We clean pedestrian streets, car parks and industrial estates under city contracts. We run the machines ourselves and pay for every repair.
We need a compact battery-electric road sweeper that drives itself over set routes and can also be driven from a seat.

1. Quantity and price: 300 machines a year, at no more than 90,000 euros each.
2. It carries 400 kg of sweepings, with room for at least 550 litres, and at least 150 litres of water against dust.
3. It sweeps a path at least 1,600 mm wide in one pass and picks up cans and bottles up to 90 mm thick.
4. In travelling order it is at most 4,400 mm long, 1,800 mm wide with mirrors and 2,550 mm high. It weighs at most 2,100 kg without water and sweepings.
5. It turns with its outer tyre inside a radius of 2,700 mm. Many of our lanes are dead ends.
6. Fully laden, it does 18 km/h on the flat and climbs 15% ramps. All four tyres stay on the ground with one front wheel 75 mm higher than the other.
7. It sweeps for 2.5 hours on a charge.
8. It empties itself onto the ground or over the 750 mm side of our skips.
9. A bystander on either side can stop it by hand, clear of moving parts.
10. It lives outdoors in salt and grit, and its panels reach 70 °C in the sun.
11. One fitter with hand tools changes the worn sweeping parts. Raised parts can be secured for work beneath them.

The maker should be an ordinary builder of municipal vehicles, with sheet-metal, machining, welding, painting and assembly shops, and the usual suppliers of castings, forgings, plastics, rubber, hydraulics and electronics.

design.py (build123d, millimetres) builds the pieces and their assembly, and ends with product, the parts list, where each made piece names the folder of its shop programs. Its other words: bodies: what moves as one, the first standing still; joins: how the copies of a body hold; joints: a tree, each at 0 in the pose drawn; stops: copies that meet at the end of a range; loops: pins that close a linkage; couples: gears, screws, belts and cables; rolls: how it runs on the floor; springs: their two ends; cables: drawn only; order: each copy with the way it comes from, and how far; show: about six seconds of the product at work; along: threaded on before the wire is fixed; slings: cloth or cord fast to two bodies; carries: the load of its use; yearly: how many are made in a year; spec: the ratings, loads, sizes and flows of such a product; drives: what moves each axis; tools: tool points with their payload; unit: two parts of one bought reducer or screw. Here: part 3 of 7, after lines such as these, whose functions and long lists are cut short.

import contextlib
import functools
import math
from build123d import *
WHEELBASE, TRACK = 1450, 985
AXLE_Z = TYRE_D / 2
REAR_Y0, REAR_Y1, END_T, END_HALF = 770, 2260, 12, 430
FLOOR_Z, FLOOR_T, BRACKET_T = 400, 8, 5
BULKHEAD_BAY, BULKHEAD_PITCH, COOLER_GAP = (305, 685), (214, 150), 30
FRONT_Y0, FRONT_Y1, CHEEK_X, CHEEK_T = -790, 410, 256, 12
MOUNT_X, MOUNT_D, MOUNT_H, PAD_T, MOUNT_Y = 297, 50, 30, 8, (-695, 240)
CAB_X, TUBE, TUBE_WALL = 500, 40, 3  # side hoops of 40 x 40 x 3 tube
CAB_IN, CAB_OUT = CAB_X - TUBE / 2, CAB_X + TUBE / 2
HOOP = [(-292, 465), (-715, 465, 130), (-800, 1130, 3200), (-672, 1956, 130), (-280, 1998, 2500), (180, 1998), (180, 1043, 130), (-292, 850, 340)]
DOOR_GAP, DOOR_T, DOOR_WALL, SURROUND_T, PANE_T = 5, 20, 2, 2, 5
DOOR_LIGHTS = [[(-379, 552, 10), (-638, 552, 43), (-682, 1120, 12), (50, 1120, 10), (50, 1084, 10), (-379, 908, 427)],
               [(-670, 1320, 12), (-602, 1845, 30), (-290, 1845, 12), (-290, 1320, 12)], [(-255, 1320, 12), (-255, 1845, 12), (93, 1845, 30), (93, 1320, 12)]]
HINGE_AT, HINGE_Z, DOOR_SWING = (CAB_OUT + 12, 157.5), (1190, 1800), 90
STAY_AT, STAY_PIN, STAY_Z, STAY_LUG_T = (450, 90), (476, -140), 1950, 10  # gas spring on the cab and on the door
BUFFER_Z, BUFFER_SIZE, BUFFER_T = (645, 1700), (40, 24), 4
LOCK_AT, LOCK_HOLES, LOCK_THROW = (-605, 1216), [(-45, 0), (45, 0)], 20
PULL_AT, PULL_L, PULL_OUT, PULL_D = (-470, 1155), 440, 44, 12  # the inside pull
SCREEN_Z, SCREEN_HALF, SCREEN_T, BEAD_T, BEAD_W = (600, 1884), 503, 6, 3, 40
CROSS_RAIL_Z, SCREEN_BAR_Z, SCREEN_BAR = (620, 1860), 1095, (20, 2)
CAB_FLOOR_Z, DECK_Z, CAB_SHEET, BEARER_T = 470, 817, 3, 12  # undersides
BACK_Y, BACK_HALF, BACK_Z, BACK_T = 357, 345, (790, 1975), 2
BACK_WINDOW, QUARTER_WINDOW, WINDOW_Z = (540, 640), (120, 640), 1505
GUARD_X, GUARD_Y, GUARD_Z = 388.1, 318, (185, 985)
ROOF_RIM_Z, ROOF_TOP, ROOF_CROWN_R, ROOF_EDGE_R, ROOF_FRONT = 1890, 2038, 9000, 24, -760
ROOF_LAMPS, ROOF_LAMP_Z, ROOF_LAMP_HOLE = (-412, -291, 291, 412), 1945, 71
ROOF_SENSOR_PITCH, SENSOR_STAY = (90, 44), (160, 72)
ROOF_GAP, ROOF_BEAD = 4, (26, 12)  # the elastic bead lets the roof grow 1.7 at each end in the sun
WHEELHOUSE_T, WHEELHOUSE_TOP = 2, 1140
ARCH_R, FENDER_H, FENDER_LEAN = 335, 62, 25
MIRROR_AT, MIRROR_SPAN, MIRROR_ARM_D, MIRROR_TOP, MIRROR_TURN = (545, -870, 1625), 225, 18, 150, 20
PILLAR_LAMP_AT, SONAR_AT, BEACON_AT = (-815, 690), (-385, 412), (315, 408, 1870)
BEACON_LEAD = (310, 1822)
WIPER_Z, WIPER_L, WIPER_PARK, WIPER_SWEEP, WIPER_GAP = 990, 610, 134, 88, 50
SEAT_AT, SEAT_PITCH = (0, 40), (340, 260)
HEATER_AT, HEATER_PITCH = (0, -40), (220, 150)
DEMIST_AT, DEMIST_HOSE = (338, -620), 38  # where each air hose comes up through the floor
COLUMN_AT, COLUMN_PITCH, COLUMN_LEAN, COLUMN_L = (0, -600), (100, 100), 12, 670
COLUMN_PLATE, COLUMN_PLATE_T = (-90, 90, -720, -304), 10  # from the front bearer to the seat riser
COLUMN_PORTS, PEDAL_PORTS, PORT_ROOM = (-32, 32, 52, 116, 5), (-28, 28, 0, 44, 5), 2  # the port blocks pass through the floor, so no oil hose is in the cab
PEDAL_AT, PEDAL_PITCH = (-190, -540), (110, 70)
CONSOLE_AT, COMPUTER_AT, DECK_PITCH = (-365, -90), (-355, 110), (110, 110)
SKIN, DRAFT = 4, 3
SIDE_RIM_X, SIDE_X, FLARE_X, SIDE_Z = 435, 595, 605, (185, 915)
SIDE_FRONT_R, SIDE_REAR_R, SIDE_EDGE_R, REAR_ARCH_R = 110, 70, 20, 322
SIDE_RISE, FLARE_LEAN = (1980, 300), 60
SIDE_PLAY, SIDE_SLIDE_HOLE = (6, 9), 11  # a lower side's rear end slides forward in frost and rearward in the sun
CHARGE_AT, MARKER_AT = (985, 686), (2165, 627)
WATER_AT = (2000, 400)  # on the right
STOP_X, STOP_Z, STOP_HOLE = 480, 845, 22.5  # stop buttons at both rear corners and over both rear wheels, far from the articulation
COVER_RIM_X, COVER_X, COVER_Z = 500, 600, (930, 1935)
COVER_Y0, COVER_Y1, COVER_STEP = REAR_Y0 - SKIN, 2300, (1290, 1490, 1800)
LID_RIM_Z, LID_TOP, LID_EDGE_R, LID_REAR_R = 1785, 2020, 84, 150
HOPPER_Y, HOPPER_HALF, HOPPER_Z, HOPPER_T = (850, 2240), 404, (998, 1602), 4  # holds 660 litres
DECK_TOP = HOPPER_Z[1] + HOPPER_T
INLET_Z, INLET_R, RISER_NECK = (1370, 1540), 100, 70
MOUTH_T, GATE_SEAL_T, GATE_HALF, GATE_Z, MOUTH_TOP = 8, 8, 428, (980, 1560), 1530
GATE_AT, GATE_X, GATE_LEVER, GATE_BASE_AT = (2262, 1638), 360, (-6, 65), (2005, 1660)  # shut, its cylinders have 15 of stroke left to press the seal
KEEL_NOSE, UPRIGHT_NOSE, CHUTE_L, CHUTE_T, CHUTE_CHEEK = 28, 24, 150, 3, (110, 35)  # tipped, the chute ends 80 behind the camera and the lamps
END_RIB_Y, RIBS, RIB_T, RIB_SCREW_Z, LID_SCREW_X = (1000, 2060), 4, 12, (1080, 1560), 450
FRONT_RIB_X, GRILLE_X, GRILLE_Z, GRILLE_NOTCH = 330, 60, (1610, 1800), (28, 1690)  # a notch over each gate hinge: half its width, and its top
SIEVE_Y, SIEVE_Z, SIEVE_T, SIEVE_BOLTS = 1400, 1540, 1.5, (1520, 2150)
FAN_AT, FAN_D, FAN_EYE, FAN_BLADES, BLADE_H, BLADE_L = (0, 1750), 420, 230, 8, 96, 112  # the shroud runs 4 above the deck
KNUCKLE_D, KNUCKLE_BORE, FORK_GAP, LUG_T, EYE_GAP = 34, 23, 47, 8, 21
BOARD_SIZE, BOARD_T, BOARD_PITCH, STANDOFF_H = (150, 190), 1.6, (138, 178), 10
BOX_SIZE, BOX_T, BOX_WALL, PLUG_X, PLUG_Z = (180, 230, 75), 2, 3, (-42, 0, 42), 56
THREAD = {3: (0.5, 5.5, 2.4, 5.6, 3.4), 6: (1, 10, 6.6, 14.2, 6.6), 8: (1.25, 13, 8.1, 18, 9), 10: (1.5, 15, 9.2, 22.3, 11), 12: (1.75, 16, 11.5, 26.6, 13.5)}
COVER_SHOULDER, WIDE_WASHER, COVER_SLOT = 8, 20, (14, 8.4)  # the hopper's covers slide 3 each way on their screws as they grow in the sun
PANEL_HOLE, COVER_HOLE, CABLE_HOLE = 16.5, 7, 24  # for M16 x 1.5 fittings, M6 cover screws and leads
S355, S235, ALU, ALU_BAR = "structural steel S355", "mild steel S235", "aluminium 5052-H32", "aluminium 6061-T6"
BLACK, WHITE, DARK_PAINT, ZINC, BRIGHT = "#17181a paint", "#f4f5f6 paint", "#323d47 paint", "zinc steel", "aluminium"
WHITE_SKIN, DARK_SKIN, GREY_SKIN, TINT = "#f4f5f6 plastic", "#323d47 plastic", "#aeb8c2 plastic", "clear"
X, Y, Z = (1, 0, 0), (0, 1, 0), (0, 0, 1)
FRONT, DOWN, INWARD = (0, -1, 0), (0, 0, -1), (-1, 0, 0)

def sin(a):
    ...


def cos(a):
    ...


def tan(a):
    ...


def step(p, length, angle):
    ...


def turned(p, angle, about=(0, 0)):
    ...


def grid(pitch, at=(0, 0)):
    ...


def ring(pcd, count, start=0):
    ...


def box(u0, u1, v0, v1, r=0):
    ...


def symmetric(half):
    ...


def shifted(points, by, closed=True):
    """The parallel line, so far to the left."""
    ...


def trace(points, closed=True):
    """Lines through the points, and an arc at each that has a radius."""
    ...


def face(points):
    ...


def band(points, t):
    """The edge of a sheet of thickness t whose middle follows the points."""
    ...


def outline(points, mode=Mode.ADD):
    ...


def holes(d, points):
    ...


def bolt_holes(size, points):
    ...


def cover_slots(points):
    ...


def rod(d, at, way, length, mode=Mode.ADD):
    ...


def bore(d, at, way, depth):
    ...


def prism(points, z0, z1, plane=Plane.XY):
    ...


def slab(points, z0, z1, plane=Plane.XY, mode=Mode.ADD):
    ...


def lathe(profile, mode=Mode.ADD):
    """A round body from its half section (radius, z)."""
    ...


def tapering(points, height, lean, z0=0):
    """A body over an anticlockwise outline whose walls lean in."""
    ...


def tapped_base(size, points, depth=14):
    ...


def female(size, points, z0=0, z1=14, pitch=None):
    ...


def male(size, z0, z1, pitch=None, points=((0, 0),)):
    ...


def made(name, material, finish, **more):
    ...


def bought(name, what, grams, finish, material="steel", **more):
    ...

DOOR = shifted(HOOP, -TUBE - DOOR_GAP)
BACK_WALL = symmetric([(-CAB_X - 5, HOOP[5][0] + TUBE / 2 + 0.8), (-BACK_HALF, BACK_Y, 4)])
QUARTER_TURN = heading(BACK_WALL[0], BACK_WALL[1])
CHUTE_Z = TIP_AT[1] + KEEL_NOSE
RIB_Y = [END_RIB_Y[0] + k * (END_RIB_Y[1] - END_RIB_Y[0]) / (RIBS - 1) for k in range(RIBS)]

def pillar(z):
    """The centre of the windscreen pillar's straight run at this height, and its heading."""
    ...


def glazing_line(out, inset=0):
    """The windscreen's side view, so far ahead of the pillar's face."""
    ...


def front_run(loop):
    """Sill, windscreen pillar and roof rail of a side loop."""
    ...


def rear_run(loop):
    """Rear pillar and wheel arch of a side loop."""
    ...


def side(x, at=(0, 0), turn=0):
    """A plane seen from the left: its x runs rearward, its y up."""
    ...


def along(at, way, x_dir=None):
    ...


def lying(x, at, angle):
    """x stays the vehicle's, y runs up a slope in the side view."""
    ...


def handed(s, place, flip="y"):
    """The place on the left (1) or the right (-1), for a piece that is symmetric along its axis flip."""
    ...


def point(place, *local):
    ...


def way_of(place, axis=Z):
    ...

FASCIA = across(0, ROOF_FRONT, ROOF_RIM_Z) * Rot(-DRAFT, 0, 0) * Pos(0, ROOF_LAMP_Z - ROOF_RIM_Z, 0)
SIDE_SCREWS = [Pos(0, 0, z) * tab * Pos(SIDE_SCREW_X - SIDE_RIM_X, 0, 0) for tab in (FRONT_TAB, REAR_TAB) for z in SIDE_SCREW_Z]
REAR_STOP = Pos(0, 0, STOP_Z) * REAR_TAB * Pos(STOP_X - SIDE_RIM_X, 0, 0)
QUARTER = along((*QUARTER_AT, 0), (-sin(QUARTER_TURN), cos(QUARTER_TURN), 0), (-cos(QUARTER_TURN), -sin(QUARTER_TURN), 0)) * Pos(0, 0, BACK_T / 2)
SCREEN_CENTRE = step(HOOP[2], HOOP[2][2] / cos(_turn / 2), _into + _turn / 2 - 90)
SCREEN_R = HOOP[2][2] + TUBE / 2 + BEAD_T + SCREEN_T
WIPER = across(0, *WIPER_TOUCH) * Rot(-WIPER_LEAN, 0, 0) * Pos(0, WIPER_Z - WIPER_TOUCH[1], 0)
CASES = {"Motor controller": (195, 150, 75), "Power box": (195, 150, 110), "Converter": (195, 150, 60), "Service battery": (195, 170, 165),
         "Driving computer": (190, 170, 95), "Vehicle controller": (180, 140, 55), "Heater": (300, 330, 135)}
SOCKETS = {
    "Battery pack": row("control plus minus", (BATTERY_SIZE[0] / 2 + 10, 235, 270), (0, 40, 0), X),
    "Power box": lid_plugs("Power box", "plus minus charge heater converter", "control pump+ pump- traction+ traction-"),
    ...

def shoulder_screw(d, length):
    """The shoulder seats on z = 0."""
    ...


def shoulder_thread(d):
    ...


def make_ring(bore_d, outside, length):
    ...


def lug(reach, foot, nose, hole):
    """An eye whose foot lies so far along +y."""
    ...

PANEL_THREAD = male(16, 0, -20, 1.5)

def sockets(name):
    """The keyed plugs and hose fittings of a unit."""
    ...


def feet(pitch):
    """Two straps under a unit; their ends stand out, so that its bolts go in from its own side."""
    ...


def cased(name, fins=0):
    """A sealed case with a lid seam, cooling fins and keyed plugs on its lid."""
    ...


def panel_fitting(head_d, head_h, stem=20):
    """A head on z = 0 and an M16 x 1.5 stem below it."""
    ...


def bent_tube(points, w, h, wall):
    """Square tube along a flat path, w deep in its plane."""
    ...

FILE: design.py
@made("Cab bearer", S235, BLACK)
def make_cab_bearer():
    with BuildPart() as plate:
        with BuildSketch():
            RectangleRounded(840, 56, 10)
            bolt_holes(10, [(s * MOUNT_X, 0) for s in (1, -1)])
        extrude(amount=BEARER_T / 2, both=True)
    return plate.part


@made("Column plate", S355, BLACK)
def make_column_plate():
    """Welded on the floor, it takes a driver's pull on the wheel to the bearer and the riser"""
    with BuildPart() as plate:
        with BuildSketch():
            outline(box(*COLUMN_PLATE, 15))
            bolt_holes(8, grid(COLUMN_PITCH, COLUMN_AT))
            add(Pos(*COLUMN_AT) * face(shifted(box(*COLUMN_PORTS), -PORT_ROOM)), mode=Mode.SUBTRACT)
        extrude(amount=COLUMN_PLATE_T / 2, both=True)
    return plate.part


BACK_PANES = [(along((0, BACK_Y + BACK_T / 2, WINDOW_Z), Y, INWARD), BACK_WINDOW), *[(handed(s, QUARTER * Pos(0, WINDOW_Z, 0), "x"), QUARTER_WINDOW) for s in (1, -1)]]


@made("Cab back", S235, WHITE)
def make_cab_back():
    with BuildPart() as wall:
        with BuildSketch(Plane.XY.offset(BACK_Z[0])):
            outline(band(BACK_WALL, BACK_T))
        extrude(amount=BACK_Z[1] - BACK_Z[0])
        for place, (w, h) in BACK_PANES:
            slab(box(-w / 2, w / 2, -h / 2, h / 2, 25), -5, 5, Plane(place), Mode.SUBTRACT)
        bore(CABLE_HOLE, (BEACON_LEAD[0], BACK_Y - 5, BEACON_LEAD[1]), Y, 10)
    return wall.part


@made("Wheelhouse side", S235, BLACK)
def make_wheelhouse_side():
    """Shuts the cab off from the wheel well, between seat deck, post and back wall; seam sealer closes its corners"""
    back = BACK_WALL[0][1] + (-CAB_IN - BACK_WALL[0][0]) * tan(QUARTER_TURN) - BACK_T / 2 / cos(QUARTER_TURN) - 0.1
    with BuildPart() as plate:
        with BuildSketch():
            outline([(HOOP[6][0], WHEELHOUSE_TOP), *HOOP[6:], HOOP[0], (back, HOOP[0][1]), (back, WHEELHOUSE_TOP)])
            outline(box(FRONT_Y0, FRONT_Y1, 0, DECK_Z + CAB_SHEET), Mode.SUBTRACT)
        extrude(amount=WHEELHOUSE_T / 2, both=True)
    return plate.part


@made("Mud guard", S235, WHITE)
def make_mud_guard():
    with BuildPart() as plate:
        with BuildSketch():
            outline([(365, GUARD_Z[0], 20), (548, GUARD_Z[0], 10), (548, 395, 10), (CAB_OUT - 1, 400), (CAB_OUT - 1, GUARD_Z[1]), (GUARD_X, GUARD_Z[1]), (GUARD_X, BACK_Z[0] - 1), (365, BACK_Z[0] - 1, 5)])
        extrude(amount=CAB_SHEET / 2, both=True)
    return plate.part


@made("Guard top", S235, WHITE)
def make_guard_top():
    with BuildPart() as plate:
        with BuildSketch():
            outline([(CAB_OUT - 1, GUARD_Y + 1.5), (GUARD_X, GUARD_Y + 1.5), (GUARD_X, GUARD_Y - 1.5), (CAB_X + 7, BACK_WALL[0][1] + 1), (CAB_OUT - 1, BACK_WALL[0][1] + 1)])
        extrude(amount=CAB_SHEET / 2, both=True)
    return plate.part


def roof_body(inset, z0=0):
    """Drawn with its rim on z = 0."""
    half, crown = CAB_OUT + 2, ROOF_CROWN_R - inset
    apex = (0, ROOF_TOP - ROOF_RIM_Z - ROOF_CROWN_R + crown / cos(6))
    plan = [(half, ROOF_FRONT, 45), (half, 222, 60), (BACK_HALF + 10, BACK_Y + 14, 60)]
    with BuildPart() as body:
        add(tapering(shifted(symmetric(plan), inset), 200, DRAFT, z0))
        slab([(-1000, -50), (1000, -50), step(apex, 1000, -6), (*apex, crown), step(apex, 1000, 186)], -600, 600, Plane.YZ, Mode.INTERSECT)
        fillet(body.faces().sort_by(Axis.Z)[-1].edges(), ROOF_EDGE_R - inset)
    return body.part


ROOF_CUT = [(y, z - ROOF_RIM_Z, *r) for y, z, *r in shifted([pillar(1850)[0], *HOOP[3:5], (HOOP[5][0] + 7, HOOP[5][1]), (HOOP[5][0] + 7, 1850)], TUBE / 2 + ROOF_GAP, False)]
ROOF_SENSOR_HOLES = grid(ROOF_SENSOR_PITCH)
ROOF_FASCIA = Pos(0, 0, -ROOF_RIM_Z) * FASCIA


@made("Roof", "ASA", WHITE_SKIN)
def make_roof():
    with BuildPart() as roof:
        add(roof_body(0))
        add(roof_body(SKIN, -10), mode=Mode.SUBTRACT)
        slab([*ROOF_CUT[:3], (*ROOF_CUT[3][:2], 10), ROOF_CUT[4]], -600, 600, Plane.YZ, Mode.SUBTRACT)  # it follows the hoops
        for x in ROOF_LAMPS:
            bore(ROOF_LAMP_HOLE, point(ROOF_FASCIA, x, 0, 5), way_of(ROOF_FASCIA, DOWN), 15)
        for d, p in [(THREAD[6][4], p) for p in ROOF_SENSOR_HOLES] + [(CABLE_HOLE, (0, 0))]:
            bore(d, point(ROOF_FASCIA, *p, 5), way_of(ROOF_FASCIA, DOWN), 15)
    return roof.part


ROOF_GLUE = "elastic polyurethane adhesive bead 26 x 12, white"


@bought("Left roof bead", ROOF_GLUE + ", left", 200, "#f4f5f6 rubber", "rubber")
def make_left_roof_bead():
    """Lies on the hoop; the roof's edge is bedded in it"""
    line, (wide, high), rim = [pillar(1850)[0], *HOOP[3:5], (HOOP[5][0] + TUBE / 2, HOOP[5][1])], ROOF_BEAD, Pos(0, 0, ROOF_RIM_Z)
    with BuildPart() as bead:
        slab(band(shifted(line, (TUBE + high) / 2, False), high), CAB_OUT - 4 - wide, CAB_OUT - 4, Plane.YZ)
        add(rim * roof_body(1), mode=Mode.INTERSECT)
        add(rim * make_roof(), mode=Mode.SUBTRACT)
    return bead.part


@bought("Right roof bead", ROOF_GLUE + ", right", 200, "#f4f5f6 rubber", "rubber")
def make_right_roof_bead():
    return other_hand(make_left_roof_bead())


@made("Sensor stay", S235, WHITE)
def make_sensor_stay():
    """Drawn on the fascia, which it backs. Its wings are welded to the upper cross rail, so that the cab's frame carries lidar and antenna"""
    (wide, high), rail = SENSOR_STAY, FASCIA.inverse() * lying(0, *pillar(CROSS_RAIL_Z[1]))
    x, web = (wide - CAB_SHEET) / 2, -SKIN - CAB_SHEET / 2
    foot = [(*point(rail, 0, up, -TUBE / 2 - back)[:0:-1], r) for up, back, r in ((34, 0, 0), (-16, 0, 0), (-16, 24, 8), (55, 24, 30))]
    with BuildPart() as stay:
        with BuildSketch(Plane.XZ):
            outline(band([(-x, -140), (-x, web, 4.5), (x, web, 4.5), (x, -140)], CAB_SHEET))
        extrude(amount=120, both=True)
        slab([(0, -high / 2), (-20, -high / 2), *foot, (-30, high / 2, 10), (0, high / 2)], -wide, wide, Plane.ZY, Mode.INTERSECT)
        for d, p in [(THREAD[6][4], p) for p in ROOF_SENSOR_HOLES] + [(CABLE_HOLE + 8, (0, 0))]:
            bore(d, (*p, 0), DOWN, 10)
    return stay.part


@made("Visor filler", "foam", "black foam")
def make_visor_filler():
    """Closes the gap between the windscreen's top and the fascia"""
    with BuildPart() as strip:
        with BuildSketch():
            outline(box(-CAB_IN, CAB_IN, -74, 16, 3))
        extrude(amount=12)
    return strip.part


@bought("Roof lamp", "round LED lamp 90, 12 V 10 W, with threaded body", 210, "#8d9399 chrome", "PC", threads=male(70, 0, -18, 2))
def make_roof_lamp():
    with BuildPart() as lamp:
        lathe([(0, -45), (25, -45), (35, -22), (35, 0), (45, 0), (45, 5, 2), (38, 7), (36, 3), (20, 9, 40), (0, 10)])
        slab(symmetric([(39, 1), (39, 8), (15, 12, 60)]), -3, 3, Plane.XZ)  # the bar across the lens
    return lamp.part


@bought("Roof spot", "round LED spot lamp 84, 12 V 12 W, with threaded body", 230, "#3b3f45 plastic", "PC", threads=male(70, 0, -18, 2))
def make_roof_spot():
    with BuildPart() as lamp:
        lathe([(0, -45), (25, -45), (35, -22), (35, 0), (42, 0), (42, 6, 2), (34, 8), (24, 1), (14, 9, 16), (0, 10)])
    return lamp.part


@bought("Lamp ring", "lamp ring nut M70 x 2", 15, "black plastic", "PA6", threads=female(70, [(0, 0)], 0, 10, 2))
def make_lamp_ring():
    return make_ring(70, 82, 10)


LIDAR_HOLES, SHELF_Z, SHELF_OUT = [(0, -30), (0, 30)], (-48, 62), (92, 64)


@made("Sensor bracket", ALU, BLACK)
def make_sensor_bracket():
    """Drawn on the fascia: x across, y up, z forward. Its shelves are level."""
    low, high = SHELF_Z
    with BuildPart() as bracket:
        with BuildSketch(Plane.ZY):
            outline(band([(140, low - 138.5 * tan(DRAFT)), (1.5, low, 4.5), (1.5, high, 4.5), (88, high - 86.5 * tan(DRAFT))], 3))
        extrude(amount=60, both=True)
        for d, p in [(THREAD[6][4], p) for p in ROOF_SENSOR_HOLES] + [(CABLE_HOLE, (0, 0))]:
            bore(d, (*p, -1), Z, 6)
        for p in LIDAR_HOLES:
            bore(THREAD[6][4], point(LOW_SHELF, *p, -5), way_of(LOW_SHELF), 8)
        bore(PANEL_HOLE, point(HIGH_SHELF, 0, 0, -5), way_of(HIGH_SHELF), 8)
    return bracket.part


LOW_SHELF, HIGH_SHELF = (Pos(0, z, 1.5) * Rot(DRAFT - 90, 0, 0) * Pos(0, -out, 1.5) for z, out in zip(SHELF_Z, SHELF_OUT))


@bought("Lidar", "16-line lidar with front camera, 12 V 10 W, Ethernet", 1050, "#1f66b0 paint", "aluminium", threads=female(6, LIDAR_HOLES, 0, 12))
def make_lidar():
    with BuildPart() as lidar:
        lathe([(0, 0), (56, 0), (56, 20), (52, 22), (52, 52), (56, 54), (56, 72, 6), (0, 74)])
        tapped_base(6, LIDAR_HOLES, 12)
    return lidar.part


@bought("Antenna", "GNSS survey antenna 150, M16 stem", 420, WHITE_SKIN, "ASA", threads=PANEL_THREAD)
def make_antenna():
    with BuildPart() as antenna:
        lathe([(0, -20), (8, -20), (8, 0), (22, 0), (22, 24), (60, 38), (76, 46, 3), (76, 54, 3), (45, 70, 60), (0, 76)])
    return antenna.part


def glazing(out0, out1, half, inset=0):
    return prism(glazing_line(out1, inset) + glazing_line(out0, inset)[::-1], -half, half, Plane.YZ)


@bought("Windscreen", "curved laminated windscreen 1006 x 1290 x 6", 19500, TINT, "glass")
def make_windscreen():
    with BuildPart() as glass:
        add(glazing(BEAD_T, BEAD_T + SCREEN_T, SCREEN_HALF))
        bore(20, point(WIPER, 0, -35, 0), way_of(WIPER, DOWN), 80)
    return glass.part


@bought("Windscreen bead", "polyurethane glazing bead, black", 650, "black rubber", "rubber")
def make_windscreen_bead():
    with BuildPart() as bead:
        add(glazing(0, BEAD_T, SCREEN_HALF))
        slab(box(BEAD_W - SCREEN_HALF, SCREEN_HALF - BEAD_W, SCREEN_Z[0] + BEAD_W, SCREEN_Z[1] - BEAD_W, 20), 600, 900, Plane.XZ, Mode.SUBTRACT)
    return bead.part


def back_pane(size, t, window=False):
    w, h = size
    slab(box(-w / 2 - 22, w / 2 + 22, -h / 2 - 22, h / 2 + 22, 35), 0, t)
    if window:
        slab(box(-w / 2, w / 2, -h / 2, h / 2, 25), 0, t, mode=Mode.SUBTRACT)


@bought("Back pane", "toughened pane 584 x 684 x 5, black border", 4950, TINT, "glass")
def make_back_pane():
    with BuildPart() as pane:
        back_pane(BACK_WINDOW, PANE_T)
    return pane.part


@bought("Quarter pane", "toughened pane 164 x 684 x 5, black border", 1380, TINT, "glass")
def make_quarter_pane():
    with BuildPart() as pane:
        back_pane(QUARTER_WINDOW, PANE_T)
    return pane.part


WIPER_UNIT = "wiper motor 12 V 40 W with worm gearbox, park switch, two pantograph arms and blade"
WIPER_PIVOTS = [(-WIPER_GAP / 2, 0), (WIPER_GAP / 2, 0)]
WIPER_TIP = step((0, 0), WIPER_L, WIPER_PARK)


@bought("Wiper drive", WIPER_UNIT, 1500, "black plastic", "PA6-GF30")
def make_wiper_drive():
    with BuildPart() as case:
        slab(box(-90, 90, -50, 90, 18), -45, 14)
        add(WIPER.inverse() * Solid.make_cylinder(SCREEN_R + 0.1, 400, Plane((-200, *SCREEN_CENTRE), z_dir=X)), mode=Mode.SUBTRACT)  # its pad follows the glass
        for p in WIPER_PIVOTS:
            bore(12.1, (*p, -8), Z, 30)
            bore(20.2, (*p, -8), Z, 10.2)
    return case.part

@bought("Wiper arm", WIPER_UNIT, 260, BLACK)
def make_wiper_arm():
    with BuildPart() as arm:
        lathe([(0, -7.9), (10, -7.9), (10, 2.1), (6, 2.1), (6, 14.2), (12, 14.2), (12, 28, 3), (0, 28)])
        slab([(0, -8), (WIPER_L + 8, -5, 4), (WIPER_L + 8, 5, 4), (0, 8)], 20, 27)
        rod(6, (WIPER_L, 0, 10), Z, 12)
        rod(10, (WIPER_L, 0, 10), Z, 3)
    return arm.part


@bought("Wiper blade", WIPER_UNIT, 240, "black rubber")
def make_wiper_blade():
    with BuildPart() as blade:
        slab(box(-WIPER_GAP / 2 - 12, WIPER_GAP / 2 + 12, -12, 12, 8), 7, 19.8)
        slab([(-290, 0.5), (290, 0.5), (290, 6), (0, 18, 900), (-290, 6)], -WIPER_GAP / 2 - 20, -WIPER_GAP / 2 - 10, Plane.YZ)
        for p in WIPER_PIVOTS:
            bore(6.1, (*p, 10), Z, 10)
            bore(10.2, (*p, 9.9), Z, 3.2)
    return blade.part


@made("Door bow", S235, WHITE)
def make_door_bow():
    return bent_tube(front_run(DOOR), TUBE, DOOR_T, DOOR_WALL)


@made("Door post", S235, WHITE)
def make_door_post():
    return bent_tube(rear_run(DOOR), TUBE, DOOR_T, DOOR_WALL)


LOCK_SCREWS = [(LOCK_AT[0] + y, LOCK_AT[1] + z) for y, z in LOCK_HOLES]


@made("Door surround", S235, BLACK)
def make_door_surround():
    with BuildPart() as sheet:
        with BuildSketch():
            outline(shifted(DOOR, -8))
            for light in DOOR_LIGHTS:
                outline(light, Mode.SUBTRACT)
            bolt_holes(6, LOCK_SCREWS)
            holes(20, [LOCK_AT])
        extrude(amount=SURROUND_T / 2, both=True)
    return sheet.part


@bought("Door pane", "toughened door pane, 5 thick", 10200, TINT, "glass")
def make_door_pane():
    with BuildPart() as pane:
        with BuildSketch():
            outline(shifted(DOOR, -TUBE / 2 - 2))
            holes(8, LOCK_SCREWS)
            holes(20, [LOCK_AT])
        extrude(amount=PANE_T / 2, both=True)
    return pane.part


HINGE = "weld-on flag hinge 20 x 80 with a headed, captive pin"


@bought("Door hinge pin", HINGE + ", left hand", 160, WHITE)
def make_door_hinge_pin():
    with BuildPart() as half:
        lathe([(0, -44), (10, -40, 3), (10, 0), (5, 0), (5, 40.2), (9, 40.2), (9, 44, 3), (0, 45)])
        slab(box(-12, -4, 4, 30), -38, -1)
    return half.part


@bought("Door hinge eye", HINGE + ", left hand", 130, WHITE)
def make_door_hinge_eye():
    with BuildPart() as half:
        rod(20, (0, 0, 0.1), Z, 40)
        slab(box(-12, -4, -30, -4), 1, 39)
        bore(10.1, (0, 0, 0), Z, 41)
    return half.part


@bought("Right hinge pin", HINGE + ", right hand", 160, WHITE)
def make_right_hinge_pin():
    return other_hand(make_door_hinge_pin())


@bought("Right hinge eye", HINGE + ", right hand", 130, WHITE)
def make_right_hinge_eye():
    return other_hand(make_door_hinge_eye())


@bought("Door seal", "self-adhesive closed-cell EPDM sponge strip 12 x 7, 4.4 m", 60, "black foam", "foam")
def make_door_seal():
    edge = shifted(DOOR, TUBE / 2)
    with BuildPart() as seal:
        with BuildSketch():
            outline(shifted(edge, DOOR_GAP + 2))
            outline(edge, Mode.SUBTRACT)
        extrude(amount=6, both=True)
    return seal.part


@made("Door stop", S235, WHITE)
def make_door_stop():
    """Stands on the windscreen pillar; the door shuts against its buffer"""
    with BuildPart() as plate:
        with BuildSketch():
            half, reach = BUFFER_SIZE[0] / 2, BUFFER_SIZE[1]
            outline([(-half, 0), (half, 0), (half, -reach, 5), (-half, -reach, 5)])
        extrude(amount=BRACKET_T / 2, both=True)
    return plate.part


@made("Door buffer", "rubber EPDM", "black rubber")
def make_door_buffer():
    with BuildPart() as pad:
        with BuildSketch():
            outline(box(2 - BUFFER_SIZE[0] / 2, BUFFER_SIZE[0] / 2 - 2, 1 - BUFFER_SIZE[1], -DOOR_GAP - 3, 3))
        extrude(amount=BUFFER_T / 2, both=True)
    return pad.part


@made("Stay anchor", S235, WHITE)
def make_stay_anchor():
    """Drawn about the gas spring's screw; it wraps the cab post's corner"""
    x, y = CAB_IN - STAY_AT[0], HOOP[5][0] - TUBE / 2 - STAY_AT[1]
    with BuildPart() as plate:
        with BuildSketch():
            outline([(x, y + TUBE - 2), (x - 30, y + TUBE - 2, 10), (-13, -13, 12), (13, -13, 12), (x + 14, y - 6), (x + 14, y), (x, y)])
            holes(8, [(0, 0)])
        extrude(amount=STAY_LUG_T / 2, both=True)
    return plate.part


@made("Stay lug", S235, WHITE)
def make_stay_lug():
    with BuildPart() as plate:
        with BuildSketch():
            lug(CAB_OUT - DOOR_T - STAY_PIN[0], 70, 13, 8)
        extrude(amount=STAY_LUG_T / 2, both=True)
    return plate.part


STAY = "gas spring 18/8, 150 N, stroke 160, 380 long, damped over its whole extension, with 10 mm eyes"  # 21 to 27 N at the lock shut the door
STAY_SHUT, STAY_OPEN = (math.dist(STAY_AT, turned(STAY_PIN, angle, HINGE_AT)) for angle in (0, DOOR_SWING))


def stay_eye(x):
    rod(20, (x, 0, -4.8), Z, 9.6)
    bore(10.1, (x, 0, -5), Z, 10)


@bought("Gas spring tube", STAY, 130, BLACK)
def make_gas_spring_tube():
    with BuildPart() as tube:
        rod(8, (6, 0, 0), X, 25)
        rod(18, (30, 0, 0), X, 176)
        stay_eye(0)
        bore(15, (200, 0, 0), INWARD, 168)
        bore(8.1, (200, 0, 0), X, 6)
    return tube.part


@bought("Gas spring rod", STAY, 80, "chrome")
def make_gas_spring_rod():
    """Drawn fully out, where its piston stops the door."""
    with BuildPart() as piston:
        rod(14.9, (200, 0, 0), INWARD, 8)
        rod(8, (200, 0, 0), X, STAY_OPEN - 206)
        stay_eye(STAY_OPEN)
    return piston.part


@bought("Stay screw", "shoulder screw 10 x 10, M8, with locking patch", 18, "blackened steel", threads=shoulder_thread(10))
def make_stay_screw():
    return shoulder_screw(10, 10)


LOCK = "slam lock for a glazed cab door, with sprung bolt and inside lever"
LOCK_BOLT = (-156, -90, -14, 14, 19.5, 32)  # along, up and inward from the surround


@bought("Door lock", LOCK, 620, "black plastic")
def make_door_lock():
    y0, y1, z0, z1, x0, x1 = LOCK_BOLT
    with BuildPart() as case:
        slab(box(-95, 65, -40, 40, 10), 0, 36)
        slab(box(-130, -90, -24, 24, 4), 14, 36)
        slab(box(y0, y1 + LOCK_THROW, z0 - 0.1, z1 + 0.1), x0 - 0.1, x1 + 0.1, mode=Mode.SUBTRACT)
        slab(box(y1 - 8, y1 + LOCK_THROW, z0 - 5.1, z1 + 5.1), x0 - 0.1, x1 + 0.1, mode=Mode.SUBTRACT)
        for p in LOCK_HOLES:
            bore(THREAD[6][4], (*p, 0), Z, 36)
            bore(18, (*p, 8), Z, 36)
    return case.part


@bought("Door bolt", LOCK, 140, ZINC)
def make_door_bolt():
    y0, y1, z0, z1, x0, x1 = LOCK_BOLT
    with BuildPart() as bolt:
        slab([(y0, x0), (y1, x0), (y1, x1), (y0 + 18, x1), (y0, x0 + 2)], z0, z1, Plane.XZ)
        slab(box(y1 - 8, y1, z0 - 5, z1 + 5), x0, x1)
    return bolt.part


@bought("Door handle", "outside door handle with key cylinder and rubber seat", 380, "#24272c plastic", "PA6-GF30", threads=female(6, LOCK_HOLES, 0, 12))
def make_door_handle():
    with BuildPart() as handle:
        slab(box(-72, 100, -46, 46, 30), 0, 26)
        fillet(handle.edges().group_by(Axis.Z)[-1], 9)
        slab(box(-10, 82, -24, 24, 16), 14, 26, mode=Mode.SUBTRACT)
        slab(box(-10, 82, -9, 9), 20, 30)
        rod(26, (-38, 0, 26), Z, 5)
        tapped_base(6, LOCK_HOLES, 12)
    return handle.part


DOOR_PULL = [(0, 0), (0, PULL_OUT, 20), (PULL_L, PULL_OUT, 20), (PULL_L, 0)]


@made("Door pull", S235, BLACK)
def make_door_pull():
    """Its rear end stays within the seated driver's reach when the door stands open"""
    with BuildPart() as bar:
        with BuildSketch(Plane((0, 0, 0), z_dir=Y)):
            Circle(PULL_D / 2)
        sweep(path=trace(DOOR_PULL, False))
    return bar.part


MIRROR_HOLES, PILLAR_LAMP_HOLES = [(0, -22), (0, 22)], [(0, -35), (0, 35)]


def pillar_bracket(reach, half, screws):
    outline([(-24, -half, 8), (reach, -half + 5, 4), (reach, half - 5, 4), (-24, half, 8)])
    bolt_holes(6, screws)


@made("Mirror bracket", S235, WHITE)
def make_mirror_bracket():
    with BuildPart() as plate:
        with BuildSketch():
            pillar_bracket(pillar(MIRROR_AT[2])[0][0] - MIRROR_AT[1] + 8, 40, MIRROR_HOLES)
        extrude(amount=BRACKET_T / 2, both=True)
    return plate.part


@bought("Mirror clamp", "clamp for an 18 mm mirror arm", 160, BLACK, "aluminium", threads=female(6, MIRROR_HOLES, 0, 9) + female(8, [(0, 0)], 29, 40))
def make_mirror_clamp():
    with BuildPart() as clamp:
        slab(box(-17, 17, 0, 40, 6), -42, 42, Plane.XZ)
        bore(MIRROR_ARM_D + 0.1, (0, -30, 20), Y, 80)
        bore(8, (0, 0, 20), Z, 20)
        tapped_base(6, MIRROR_HOLES, 9)
    return clamp.part


MIRROR_ARM_WALL = 2
MIRROR_ARM = [(0, -30), (0, MIRROR_TOP, 45), (MIRROR_SPAN, MIRROR_TOP, 45), (MIRROR_SPAN, -25)]


@made("Mirror arm", S235, BLACK)
def make_mirror_arm():
    with BuildPart() as arm:
        with BuildSketch(Plane((*MIRROR_ARM[0], 0), z_dir=Y)):
            Circle(MIRROR_ARM_D / 2)
            Circle(MIRROR_ARM_D / 2 - MIRROR_ARM_WALL, mode=Mode.SUBTRACT)
        sweep(path=trace(MIRROR_ARM, False))
    return arm.part


MIRROR = "rear-view mirror 160 x 270 with a clamp for an 18 mm arm"


@bought("Left mirror", MIRROR + ", left", 780, "#26282b plastic", "PP", threads=female(8, [(0, 0)], 9, 20))
def make_left_mirror():
    """Seen from the front, about the arm's end."""
    with BuildPart() as head:
        slab(box(-100, 60, -160, 110, 38), -82, -32)
        fillet(head.edges().group_by(Axis.Z)[-1], 26)
        slab(box(-92, 52, -152, 102, 30), -82, -78, mode=Mode.SUBTRACT)
        slab(box(-20, 20, -32, 25, 10), -36, 20)
        slab([(-28, -36), (-28, -10), (-100, -28, 10), (-105, -36)], -13, 13, Plane.YZ)  # the spine under the clamp
        slab(box(-36, 36, -12, 12, 10), -8, 8)  # the clamp's ears and their two screw heads
        for s in SIDES:
            rod(10, (s * 28, 0, 8), Z, 4)
        bore(MIRROR_ARM_D + 0.1, (0, -25, 0), Y, 50)
        bore(8, (0, 0, 0), Z, 20)
    return head.part


@bought("Right mirror", MIRROR + ", right", 780, "#26282b plastic", "PP", threads=female(8, [(0, 0)], 9, 20))
def make_right_mirror():
    return other_hand(make_left_mirror())


@made("Lamp bracket", S235, BLACK)
def make_lamp_bracket():
    with BuildPart() as plate:
        with BuildSketch():
            pillar_bracket(pillar(PILLAR_LAMP_AT[1])[0][0] - PILLAR_LAMP_AT[0] + 4, 50, PILLAR_LAMP_HOLES)
        extrude(amount=BRACKET_T / 2, both=True)
    return plate.part


@bought("Pillar lamp", "twin LED position and turn lamp 12 V 5 W", 240, "#2a2622 plastic", "PC", threads=female(6, PILLAR_LAMP_HOLES, 0, 12))
def make_pillar_lamp():
    with BuildPart() as lamp:
        slab(box(-24, 22, -60, 60, 6), 0, 56)
        for y in (-29, 29):
            rod(48, (-24, y, 28), INWARD, 8)
            rod(36, (-24, y, 28), INWARD, 14)
        tapped_base(6, PILLAR_LAMP_HOLES, 12)
    return lamp.part


@made("Sonar tab", S235, WHITE)
def make_sonar_tab():
    with BuildPart() as tab:
        with BuildSketch():
            lug(HOOP[0][1] - TUBE / 2 - SONAR_AT[1], 76, 34, PANEL_HOLE)
        extrude(amount=BRACKET_T / 2, both=True)
    return tab.part


@bought("Sonar", "ultrasonic range sensor 12 V, M16 stem", 45, "black plastic", "PBT-GF30", threads=PANEL_THREAD)
def make_sonar():
    with BuildPart() as sonar:
        panel_fitting(36, 10)
        bore(20, (0, 0, 8), Z, 3)
    return sonar.part


@made("Beacon bracket", S235, WHITE)
def make_beacon_bracket():
    with BuildPart() as tab:
        with BuildSketch():
            lug(BEACON_AT[1] - BACK_Y - BACK_T / 2, 50, 24, PANEL_HOLE)
        extrude(amount=LUG_T / 2, both=True)
    return tab.part


@made("Beacon gusset", S235, WHITE)
def make_beacon_gusset():
    with BuildPart() as plate:
        with BuildSketch():
            outline([(0, 0), (0, -100), (8, -100), (45, -8), (45, 0)])
        extrude(amount=BRACKET_T / 2, both=True)
    return plate.part


BEACON = "amber LED beacon 12 V 12 W on a stalk, M16 stem"


@bought("Beacon stalk", BEACON, 620, BLACK, threads=PANEL_THREAD)
def make_beacon_stalk():
    with BuildPart() as stalk:
        lathe([(0, -20), (8, -20), (8, 0), (17, 0), (17, 235), (26, 242), (26, 255), (62, 278, 8), (62, 298), (0, 298)])
    return stalk.part


@bought("Beacon dome", BEACON, 180, "#f2690d plastic", "PC")
def make_beacon_dome():
    with BuildPart() as dome:
        lathe([(59, 298), (44, 416, 42), (0, 420), (0, 417), (41, 413, 39), (56, 298)])
    return dome.part


FENDER_BACK = GUARD_Y + 4
FENDER_RIM = [(HOOP[0][0] - 2, 320, 70), (FENDER_BACK, 320, 70), (FENDER_BACK, 992, 70), (195, 1051, 80), (HOOP[7][0] - 2, HOOP[7][1] + 1, 342)]
FENDER_FLANGE, FENDER_FOOT = 14, (490, 405)
GUARD_BEAD, GUARD_BEAD_Z = (24, 12), (440, 940)


def fender_body(inset, z0=0):
    """Its flange lies on z = 0."""
    with BuildPart() as body:
        add(tapering(shifted(FENDER_RIM, inset / cos(FENDER_LEAN)), FENDER_H - inset, FENDER_LEAN, z0))
        fillet(body.edges().group_by(Axis.Z)[-1], 32 - inset)
    return body.part


def fender_edge():
    """What the router leaves: the flange, less the wheel arch."""
    with BuildSketch() as edge:
        outline(shifted(FENDER_RIM, -FENDER_FLANGE))
        outline([(-400, 0), (400, 0), (400, FENDER_FOOT[1]), (0, FENDER_FOOT[1]), (0, FENDER_FOOT[0]), (-400, FENDER_FOOT[0])], Mode.SUBTRACT)
        outline(box(FENDER_BACK, FENDER_BACK + 2 * FENDER_FLANGE, 0, WHEELHOUSE_TOP), Mode.SUBTRACT)  # room for the hopper's cover at full lock
        holes(2 * ARCH_R, [(0, AXLE_Z)])
    return edge.sketch


@made("Left wheel arch", "ASA", WHITE_SKIN)
def make_left_wheel_arch():
    with BuildPart() as arch:
        add(fender_body(0))
        slab(shifted(FENDER_RIM, -FENDER_FLANGE - 5), 0, SKIN)
        add(fender_body(SKIN, -5), mode=Mode.SUBTRACT)
        extrude(fender_edge(), amount=FENDER_H + 5, mode=Mode.INTERSECT)
    return arch.part


def other_hand(part):
    with BuildPart() as twin:
        add(part)
        mirror(about=Plane.YZ, mode=Mode.REPLACE)
    return twin.part


@made("Right wheel arch", "ASA", WHITE_SKIN)
def make_right_wheel_arch():
    return other_hand(make_left_wheel_arch())


@bought("Arch bead", "elastic polyurethane adhesive bead, 3 thick, white", 50, "#f4f5f6 rubber", "rubber")
def make_arch_bead():
    """Lies between the cab post and the arch's flange, and lets the arch grow in the sun"""
    with BuildPart() as bead:
        with BuildSketch():
            add(fender_edge())
            outline(shifted(FENDER_RIM, SKIN), Mode.SUBTRACT)
            outline(band(rear_run(HOOP), TUBE - 2 * (TUBE_WALL + 2)), Mode.INTERSECT)
        extrude(amount=BEAD_T / 2, both=True)
    return bead.part


@bought("Guard bead", "elastic polyurethane adhesive bead 24 x 12, white", 160, "#f4f5f6 rubber", "rubber")
def make_guard_bead():
    """Holds the arch's rear wall to the front of the mud guard; drawn from above, with the arch's rim on x = 0"""
    (wide, thick), guard, wall = GUARD_BEAD, GUARD_Y - CAB_SHEET / 2, FENDER_BACK - SKIN / cos(FENDER_LEAN)
    with BuildPart() as bead:
        with BuildSketch():
            outline([(-wide / 2, guard), (-wide / 2, guard - thick), (wide / 2, guard - thick), (wide / 2, wall - wide / 2 * tan(FENDER_LEAN)), ((wall - guard) / tan(FENDER_LEAN), guard)])
        extrude(amount=(GUARD_BEAD_Z[1] - GUARD_BEAD_Z[0]) / 2, both=True)
    return bead.part


# ---- Cab fittings
@bought("Seat", "air-suspended driver's seat with occupancy switch and 12 V compressor", 34000, "#2a2c30 fabric", "steel, foam", threads=female(8, grid(SEAT_PITCH)))
def make_seat():
    with BuildPart() as seat:
        slab(box(-235, 235, -250, 200, 60), 105, 200)
        fillet(seat.edges().group_by(Axis.Z)[-1], 35)
        for x in (-SEAT_PITCH[0] / 2, SEAT_PITCH[0] / 2):
            slab(box(x - 16, x + 16, -170, 170), 0, 25)
        for k in range(4):
            slab(box(-185, 185, -175, 175, 30), 25 + 20 * k, 37 + 20 * k)  # bellows
        slab(box(-172, 172, -162, 162, 25), 25, 106)
        with BuildPart() as back:
            with BuildSketch(Plane(lying(0, (215, 180), 83))):
                outline(symmetric([(225, 0, 40), (235, 330, 200), (170, 540, 70)]))
                outline(box(-120, 120, 570, 730, 55))
            extrude(amount=85)
            fillet(back.edges().filter_by(lambda e: abs(e.tangent_at(0.5).dot(Vector(0, -sin(83), cos(83)))) < 0.5), 25)
        for x in (-55, 55):
            rod(12, point(lying(0, (215, 180), 83), x, 520, 42), (0, cos(83), sin(83)), 80)
        sockets("Seat")
        tapped_base(8, grid(SEAT_PITCH))
    return seat.part


COLUMN = "steering column with hydraulic steering unit ported under the floor, assist motor 12 V and 360 wheel"
COLUMN_TOP = Rot(-COLUMN_LEAN, 0, 0) * Pos(0, 0, COLUMN_L)


@bought("Steering column", COLUMN, 11500, "#1d1e21 plastic", threads=female(8, grid(COLUMN_PITCH)))
def make_steering_column():
    up = way_of(COLUMN_TOP)
    with BuildPart() as column:
        slab(box(-65, 65, -65, 125, 14), 0, 140)
        slab(box(*COLUMN_PORTS), -97, 0)
        rod(76, point(COLUMN_TOP, 0, 0, 120 - COLUMN_L), up, COLUMN_L - 120)
        slab(box(-62, 62, -50, 55, 25), -190, -25, Plane(COLUMN_TOP))
        rod(12, point(COLUMN_TOP, -170, 0, -60), X, 340)  # stalks
        bore(20.1, point(COLUMN_TOP, 0, 0, -80), up, 80)
        bore(30.2, point(COLUMN_TOP, 0, 0, -80), up, 10.2)
        sockets("Steering column")
        tapped_base(8, grid(COLUMN_PITCH))
    return column.part


@bought("Steering wheel", COLUMN, 1700, "#1d1e21 plastic")
def make_steering_wheel():
    with BuildPart() as wheel:
        lathe([(0, -79.9), (15, -79.9), (15, -69.9), (10, -69.9), (10, 0.2), (42, 0.2), (48, 40, 12), (0, 46)])
        lathe(box(151, 180, 40, 70, 14))
        for x, y in ring(2, 3, 90):
            rod(20, (30 * x, 30 * y, 22), (136 * x, 136 * y, 33), 140)
    return wheel.part


@bought("Pedal unit", "drive and brake pedal unit with tandem master cylinder under the floor, one circuit for each axle, and brake actuator 12 V", 4200, "#1d1e21 plastic", threads=female(8, grid(PEDAL_PITCH)))
def make_pedal_unit():
    with BuildPart() as unit:
        slab(box(-85, 85, -60, 60, 8), 0, 35)
        slab(box(*PEDAL_PORTS), -50, 0)
        for x in (-80, 10):
            slab([(55, 30), (60, 48), (-105, 160, 4), (-113, 148, 4), (25, 30)], x, x + 70, Plane.YZ)
        sockets("Pedal unit")
        tapped_base(8, grid(PEDAL_PITCH))
    return unit.part


DECK_THREADS = female(8, grid(DECK_PITCH))


@bought("Console", "armrest console with joystick, keys, stop button, handbrake switch and colour display, 12 V, CAN", 5200, "#1d1e21 plastic", "PC-ABS", threads=DECK_THREADS)
def make_console():
    with BuildPart() as console:
        slab([(-80, 0), (80, 0), (110, 300, 20), (-230, 300, 20), (-230, 240, 15), (-80, 190, 30)], -70, 70, Plane.YZ)
        rod(16, (0, -110, 300), Z, 60)
        rod(38, (0, -110, 345), Z, 75)
        rod(22, (0, -205, 300), Z, 90)
        slab(box(-95, 95, -20, 115, 10), -14, 14, Plane(lying(0, (-205, 395), 105)))
        sockets("Console")
        tapped_base(8, grid(DECK_PITCH))
    return console.part


@bought("Driving computer", "driving computer 12 V 120 W with GNSS receiver and inertial unit", 5800, "#3a3f45 paint", "aluminium", threads=DECK_THREADS)
def make_driving_computer():
    with BuildPart() as unit:
        cased("Driving computer", 11)
        tapped_base(8, grid(DECK_PITCH))
    return unit.part


@bought("Vehicle controller", "vehicle controller 12 V, two CAN buses, with fuse box", 1900, "black plastic", "aluminium", threads=DECK_THREADS)
def make_vehicle_controller():
    with BuildPart() as unit:
        cased("Vehicle controller")
        tapped_base(8, grid(DECK_PITCH))
    return unit.part


@bought("Heater", "cab heater and air conditioner 80 V 1.5 kW, with blower, fresh-air filter, two hose outlets, thermostat and thermal cut-out", 16000, "black plastic", "PP", threads=female(8, grid(HEATER_PITCH)))
def make_heater():
    with BuildPart() as unit:
        cased("Heater", 8)
        for outlet in ("air", "air2"):
            at, way = SOCKETS["Heater"][outlet]
            rod(DEMIST_HOSE, at, -Vector(way), 30)
        back = CASES["Heater"][1] / 2
        slab(box(-110, 110, back - 5, back + 25, 4), 20, 115)  # fresh-air filter
        for k in range(5):
            slab(box(-95, 95, back + 20, back + 25), 30 + 16 * k, 40 + 16 * k, mode=Mode.SUBTRACT)
        tapped_base(8, grid(HEATER_PITCH))
    return unit.part


@bought("Demister", "fishtail demister nozzle 260 wide for a 38 air hose", 140, "black plastic", "ABS")
def make_demister():
    """Lies on the back of the lower cross rail and blows up the windscreen"""
    (inlet, _), deep = SOCKETS["Demister"]["air"], DEMIST_HOSE + 4
    fan = symmetric([(24, -22), (130, 20), (130, 34)])
    with BuildPart() as nozzle:
        slab(fan, 0, deep)
        rod(DEMIST_HOSE, inlet, Y, 25)
        slab(shifted(fan, 2), 2, deep - 2, mode=Mode.SUBTRACT)
        bore(DEMIST_HOSE - 4, inlet, Y, 30)
        for x in (-96, -32, 32, 96):
            slab(box(x - 29, x + 29, 30, 35), 3, 10, mode=Mode.SUBTRACT)
    return nozzle.part


STOP = "emergency stop button 22 mm, 40 mm head, twist release, 2 NC"


@bought("Stop button", STOP, 56, "red plastic", "PA6", threads=male(22, -0.5, -13, 1.5))
def make_stop_button():
    with BuildPart() as button:
        lathe([(0, -47), (10.5, -47), (10.5, -13), (11, -13), (11, 0), (14.75, 0), (14.75, 11), (9, 11), (9, 20), (20, 20), (20, 39, 9), (0, 39)])
    return button.part


@bought("Stop button nut", "fixing ring M22 x 1.5", 4, "grey plastic", "PA6", threads=female(22, [(0, 0)], 0, 6, 1.5))
def make_stop_button_nut():
    return make_ring(22, 29, 6)


@made("Driver board", "FR4", "green")
def make_driver_board():
    with BuildPart() as board:
        with BuildSketch():
            RectangleRounded(*BOARD_SIZE, 3)
            holes(3.2, grid(BOARD_PITCH))
        extrude(amount=BOARD_T)
    return board.part


BOX_LID_SCREWS, BOARD_Z = grid((BOX_SIZE[0] - 16, BOX_SIZE[1] - 16)), BOX_WALL + STANDOFF_H


@bought("Board case", "die-cast case 180 x 230 x 75, IP66, with feet, board bosses and three keyed, sealed wall sockets that are wired to Mini-Fit plugs", 1450, BLACK, "aluminium",
        threads=female(3, grid(BOARD_PITCH), BOARD_Z, BOX_WALL) + female(6, BOX_LID_SCREWS, BOX_SIZE[2], BOX_SIZE[2] - 14))
def make_board_case():
    """The looms plug in from outside, with the lid shut."""
    w, l, h = BOX_SIZE
    with BuildPart() as case:
        slab(box(-w / 2, w / 2, -l / 2, l / 2, 8), 0, h)
        feet(BULKHEAD_PITCH)
        slab(shifted(box(-w / 2, w / 2, -l / 2, l / 2, 8), BOX_WALL), BOX_WALL, h, mode=Mode.SUBTRACT)
        for p in grid(BOARD_PITCH):
            rod(7, (*p, 0), Z, BOARD_Z)
            bore(3, (*p, BOX_WALL), Z, STANDOFF_H)
        for p in BOX_LID_SCREWS:
            rod(14, (*p, 0), Z, h)
            bore(6, (*p, h), DOWN, 14)
        for at, way in SOCKETS["Board case"].values():
            rod(28, at, -Vector(way), 22)
    return case.part


@bought("Board lid", "lid with captive gasket for the IP66 case 180 x 230", 230, BLACK, "aluminium")
def make_board_lid():
    with BuildPart() as lid:
        with BuildSketch():
            RectangleRounded(BOX_SIZE[0] + 2, BOX_SIZE[1] + 2, 8)
            bolt_holes(6, BOX_LID_SCREWS)
        extrude(amount=BOX_T / 2, both=True)
    return lid.part


# ======== Rear covers. Side covers are drawn as seen from the left, their rim on z = 0.
SIDE_PLACE, COVER_PLACE = side(SIDE_RIM_X), side(COVER_RIM_X)
CHARGE_HOLES = [(-42, 0), (42, 0)]


def side_body(inset, z0=0):
    """The lower side before its lower edge and wheel arch are cut."""
    depth, top, y0, y1 = SIDE_X - SIDE_RIM_X - inset, SIDE_Z[1] + 6, REAR_Y0 - SKIN, REAR_Y1 + SKIN
    lift, tail = SIDE_RISE
    with BuildPart() as body:
        add(tapering(shifted([(y0, SIDE_Z[0] - (tail - SIDE_Z[0]) * (lift - y0) / (y1 - lift)), (y1, tail), (y1, top), (y0, top)], inset), depth, DRAFT, z0))
        fillet(body.edges().group_by(Axis.Z)[-1].sort_by(Axis.X)[0], SIDE_FRONT_R - inset)
        fillet(body.edges().group_by(Axis.Z)[-1].sort_by(Axis.X)[-1], SIDE_REAR_R - inset)
        walls = body.faces().filter_by(lambda f: abs(f.normal_at().Y) > 0.9)
        fillet([e for wall in walls for e in wall.edges() if e.center().Z > z0 + 1], SIDE_EDGE_R - inset)
        foot = REAR_ARCH_R + 68 - inset * tan(15)
        flare = [(WHEELBASE - foot, SIDE_Z[0] - 20), (WHEELBASE + foot, SIDE_Z[0] - 20), (WHEELBASE + foot, AXLE_Z + foot, foot - 1), (WHEELBASE - foot, AXLE_Z + foot, foot - 1)]
        add(Pos(0, 0, depth) * tapering(flare, FLARE_X - SIDE_X, FLARE_LEAN))
        fillet(body.edges().group_by(Axis.Z)[-1].filter_by(lambda e: e.center().Y > SIDE_Z[0]), 40 - inset)
        slab(box(0, 3000, SIDE_Z[0] - 40, 1000), -20, 200, mode=Mode.INTERSECT)
    return body.part


def rear_arch(foot):
    return [(WHEELBASE + s * REAR_ARCH_R, *rest) for s, rest in ((1, (foot,)), (1, (AXLE_Z + REAR_ARCH_R, REAR_ARCH_R)), (-1, (AXLE_Z + REAR_ARCH_R, REAR_ARCH_R)), (-1, (foot,)))]


def side_shell():
    with BuildPart() as shell:
        add(side_body(0))
        add(side_body(SKIN, -5), mode=Mode.SUBTRACT)
        slab(box(0, 3000, 0, SIDE_Z[0]), -10, 200, mode=Mode.SUBTRACT)
        slab(rear_arch(0), -10, 200, mode=Mode.SUBTRACT)
        for d, place in [*zip(2 * [COVER_HOLE] + 2 * [SIDE_SLIDE_HOLE], SIDE_SCREWS), (STOP_HOLE, REAR_STOP)]:
            seat = SIDE_PLACE.inverse() * place
            bore(d, point(seat, 0, 0, 2), way_of(seat, DOWN), 10)
        bore(PANEL_HOLE, (*MARKER_AT, 100), Z, 100)
        bore(STOP_HOLE, (WHEELBASE, STOP_Z, 100), Z, 100)
    return shell.part


@made("Left side", "ASA", WHITE_SKIN)
def make_left_side():
    with BuildPart() as shell:
        add(side_shell())
        bore(CABLE_HOLE, (*CHARGE_AT, 100), Z, 100)
        for y, z in CHARGE_HOLES:
            bore(THREAD[6][4], (CHARGE_AT[0] + y, CHARGE_AT[1] + z, 100), Z, 100)
    return shell.part


@made("Right side", "ASA", WHITE_SKIN)
def make_right_side():
    with BuildPart() as shell:
        add(side_shell())
        bore(PANEL_HOLE, (*WATER_AT, 100), Z, 100)
    return other_hand(shell.part)


@bought("Charge socket", "charging inlet 80 V 125 A with lockable flap and plug switch", 420, "#1d1e21 plastic", "PA6-GF30 V0", threads=female(6, CHARGE_HOLES, 0, 9))
def make_charge_socket():
    with BuildPart() as socket:
        slab(box(-58, 58, -34, 34, 8), 0, 10)
        slab(box(-50, 30, -28, 28, 8), 10, 17)
        rod(18, (44, -12, 10), Z, 8)  # the flap's lock
        rod(23, (0, 0, -25), Z, 25)
        tapped_base(6, CHARGE_HOLES, 9)
    return socket.part


@bought("Side marker", "LED side marker 12 V 1 W, M16 stem", 30, "#1d1e21 plastic", "PC", threads=PANEL_THREAD)
def make_side_marker():
    with BuildPart() as lamp:
        panel_fitting(44, 10)
    return lamp.part


COVER_RIM = [(COVER_Y0, COVER_Z[0] - 40), (REAR_Y1, COVER_Z[0] - 40), (REAR_Y1 + 8, 1250, 1500), (COVER_Y1, 1560, 1500), (COVER_Y1, COVER_Z[1] + 40), (COVER_Y0, COVER_Z[1] + 40)]
COVER_CUT = [(COVER_STEP[0] - 150, COVER_Z[1] + 60), (COVER_STEP[0] - 150, COVER_Z[1]), (COVER_STEP[0], COVER_Z[1], 120), (COVER_STEP[1], COVER_STEP[2], 120), (COVER_Y1 + 40, COVER_STEP[2]), (COVER_Y1 + 40, COVER_Z[1] + 60)]
COVER_SCREWS = [(y, z) for y in END_RIB_Y for z in RIB_SCREW_Z]
MIDDLE_SCREWS = [(y, z) for y in RIB_Y[1:-1] for z in RIB_SCREW_Z]  # in wide holes: they keep the cover flat, and the slots locate it


def cover_body(inset, z0=0):
    """The hopper's side cover before its upper and lower edges are cut."""
    with BuildPart() as body:
        add(tapering(shifted(COVER_RIM, inset), COVER_X - COVER_RIM_X - inset, DRAFT, z0))
        fillet(body.edges().group_by(Axis.Z)[-1].sort_by(Axis.X)[0], 95 - inset)
        fillet([e for e in body.edges().group_by(Axis.Z)[-1] if e.center().X > REAR_Y1 - 30], 55 - inset)
    return body.part


@made("Left hopper cover", "ASA", DARK_SKIN)
def make_left_hopper_cover():
    with BuildPart() as cover:
        add(cover_body(0))
        add(cover_body(SKIN, -5), mode=Mode.SUBTRACT)
        slab(box(0, 3000, *COVER_Z), 0, 200, mode=Mode.INTERSECT)
        slab(COVER_CUT, -10, 200, mode=Mode.SUBTRACT)
        extrude(cover_slots(COVER_SCREWS), amount=200, mode=Mode.SUBTRACT)
        for p in MIDDLE_SCREWS:
            bore(COVER_SLOT[0], (*p, 0), Z, 200)
    return cover.part


@made("Right hopper cover", "ASA", DARK_SKIN)
def make_right_hopper_cover():
    return other_hand(make_left_hopper_cover())


LID_SCREWS = [(s * LID_SCREW_X, y) for s in (1, -1) for y in RIB_Y]


def lid_body(inset, z0=0):
    """Its rim lies on z = 0, inside the covers."""
    half, back, high = COVER_X - SKIN - 0.7, COVER_Y1 - SKIN - 5, LID_TOP - LID_RIM_Z
    with BuildPart() as body:
        add(tapering(shifted(symmetric([(half, COVER_Y0 + SKIN + 1.5, 100), (half, back, 100)]), inset), high - inset, DRAFT, z0))
        fillet(body.edges().group_by(Axis.Z)[-1], LID_EDGE_R - inset)
        blend = [(0, -50), (back + 1 + 50 * tan(DRAFT), -50), (back + 1 - high * tan(DRAFT), high + 1, LID_REAR_R), (0, high + 1)]
        slab(shifted(blend, inset), -COVER_X, COVER_X, Plane.YZ, Mode.INTERSECT)  # the rear edge is rounder than the others
    return body.part


@made("Hopper lid", "ASA", GREY_SKIN)
def make_hopper_lid():
    with BuildPart() as lid:
        add(lid_body(0))
        add(lid_body(SKIN, -5), mode=Mode.SUBTRACT)
        for p in LID_SCREWS:
            bore(COVER_SLOT[0], (*p, 100), Z, 200)
    return lid.part


FRONT_SCREWS = [(s * FRONT_RIB_X, z) for s in (1, -1) for z in RIB_SCREW_Z]


@made("Front cover", "ASA", DARK_SKIN)
def make_front_cover():
    slot = INLET_R + 8
    with BuildPart() as panel:
        with BuildSketch():
            outline(symmetric([(slot, INLET_Z[1] + 12, 12), (slot, COVER_Z[0], 10), (COVER_RIM_X - 1.5, COVER_Z[0], 3), (COVER_RIM_X - 1.5, COVER_Z[1], 3)]))
            add(cover_slots(FRONT_SCREWS), mode=Mode.SUBTRACT)
        extrude(amount=SKIN / 2, both=True)
    return panel.part


GRILLE_END_X, GRILLE_SCREW_Z = HOPPER_HALF - RIB_T / 2, GRILLE_Z[1] - 50  # the gate's pins are drawn out under the end studs
GRILLE_SCREWS = [(s * GRILLE_X, GRILLE_SCREW_Z) for s in (1, -1)]
GRILLE_END_SCREWS = [(s * GRILLE_END_X, GRILLE_SCREW_Z) for s in (1, -1)]  # in wide holes, as the grille grows in the sun


@made("Air grille", "ASA", DARK_SKIN)
def make_air_grille():
    (low, top), (half, notch), edge = GRILLE_Z, GRILLE_NOTCH, COVER_RIM_X - 1.5
    with BuildPart() as panel:
        with BuildSketch():
            outline(symmetric([(GATE_X - half, low, 3), (GATE_X - half, notch, 8), (GATE_X + half, notch, 8), (GATE_X + half, low, 3), (edge, low, 3), (edge, top, 3)]))
            holes(COVER_HOLE, GRILLE_SCREWS)
            holes(COVER_SLOT[0], GRILLE_END_SCREWS)
            with Locations(*[(s * 205, low + 16 + 22 * k) for s in (1, -1) for k in range(8)]):
                SlotOverall(230, 14, mode=Mode.SUBTRACT)
        extrude(amount=SKIN / 2, both=True)
    return panel.part


# ======== Hopper
HOPPER_IN = HOPPER_HALF - HOPPER_T
SIEVE_BOLT_Z = SIEVE_Z + 32


@made("Hopper tub", ALU, BRIGHT)
def make_hopper_tub():
    x, z = HOPPER_HALF - HOPPER_T / 2, HOPPER_Z[0] + HOPPER_T / 2
    with BuildPart() as tub:
        with BuildSketch(Plane.XZ.offset(-HOPPER_Y[1])):
            outline(band([(-x, HOPPER_Z[1]), (-x, z, 8), (x, z, 8), (x, HOPPER_Z[1])], HOPPER_T))
        extrude(amount=HOPPER_Y[1] - HOPPER_Y[0])
        for y in SIEVE_BOLTS:
            bore(THREAD[6][4], (-HOPPER_HALF, y, SIEVE_BOLT_Z), X, 2 * HOPPER_HALF)
    return tub.part


@made("Hopper front", ALU, BRIGHT)
def make_hopper_front():
    with BuildPart() as plate:
        with BuildSketch():
            outline(box(-HOPPER_HALF, HOPPER_HALF, *HOPPER_Z, 4))
            outline(box(HOPPER_T - INLET_R, INLET_R - HOPPER_T, INLET_Z[0] + HOPPER_T, INLET_Z[1] - HOPPER_T, 4), Mode.SUBTRACT)
        extrude(amount=HOPPER_T / 2, both=True)
    return plate.part


@made("Hopper deck", ALU, BRIGHT)
def make_hopper_deck():
    with BuildPart() as plate:
        with BuildSketch():
            outline(box(-HOPPER_HALF, HOPPER_HALF, HOPPER_Y[0] - HOPPER_T, HOPPER_Y[1], 2))
            holes(FAN_EYE - 10, [FAN_AT])
        extrude(amount=HOPPER_T / 2, both=True)
    return plate.part

@made("Hopper mouth", ALU, DARK_PAINT)
def make_hopper_mouth():
    with BuildPart() as plate:
        with BuildSketch():
            outline(box(5 - COVER_RIM_X, COVER_RIM_X - 5, CHUTE_Z, DECK_TOP, 6))
            outline(box(-HOPPER_IN, HOPPER_IN, HOPPER_Z[0] + HOPPER_T, MOUTH_TOP, 6), Mode.SUBTRACT)
        extrude(amount=MOUTH_T / 2, both=True)
    return plate.part


@made("Chute", ALU, DARK_PAINT)
def make_chute():
    """Carries the sweepings clear of the tail; the gate swings between its cheeks."""
    x, z, (root, tip) = GATE_HALF + 10, CHUTE_T / 2, CHUTE_CHEEK
    with BuildPart() as chute:
        with BuildSketch(Plane.XZ.offset(-CHUTE_L)):
            outline(band([(-x, root), (-x, z, 6), (x, z, 6), (x, root)], CHUTE_T))
        extrude(amount=CHUTE_L)
        slab([(0, -5), (CHUTE_L, -5), (CHUTE_L, tip, 20), (25, root, 20), (0, root)], -2 * x, 2 * x, Plane.YZ, Mode.INTERSECT)
    return chute.part
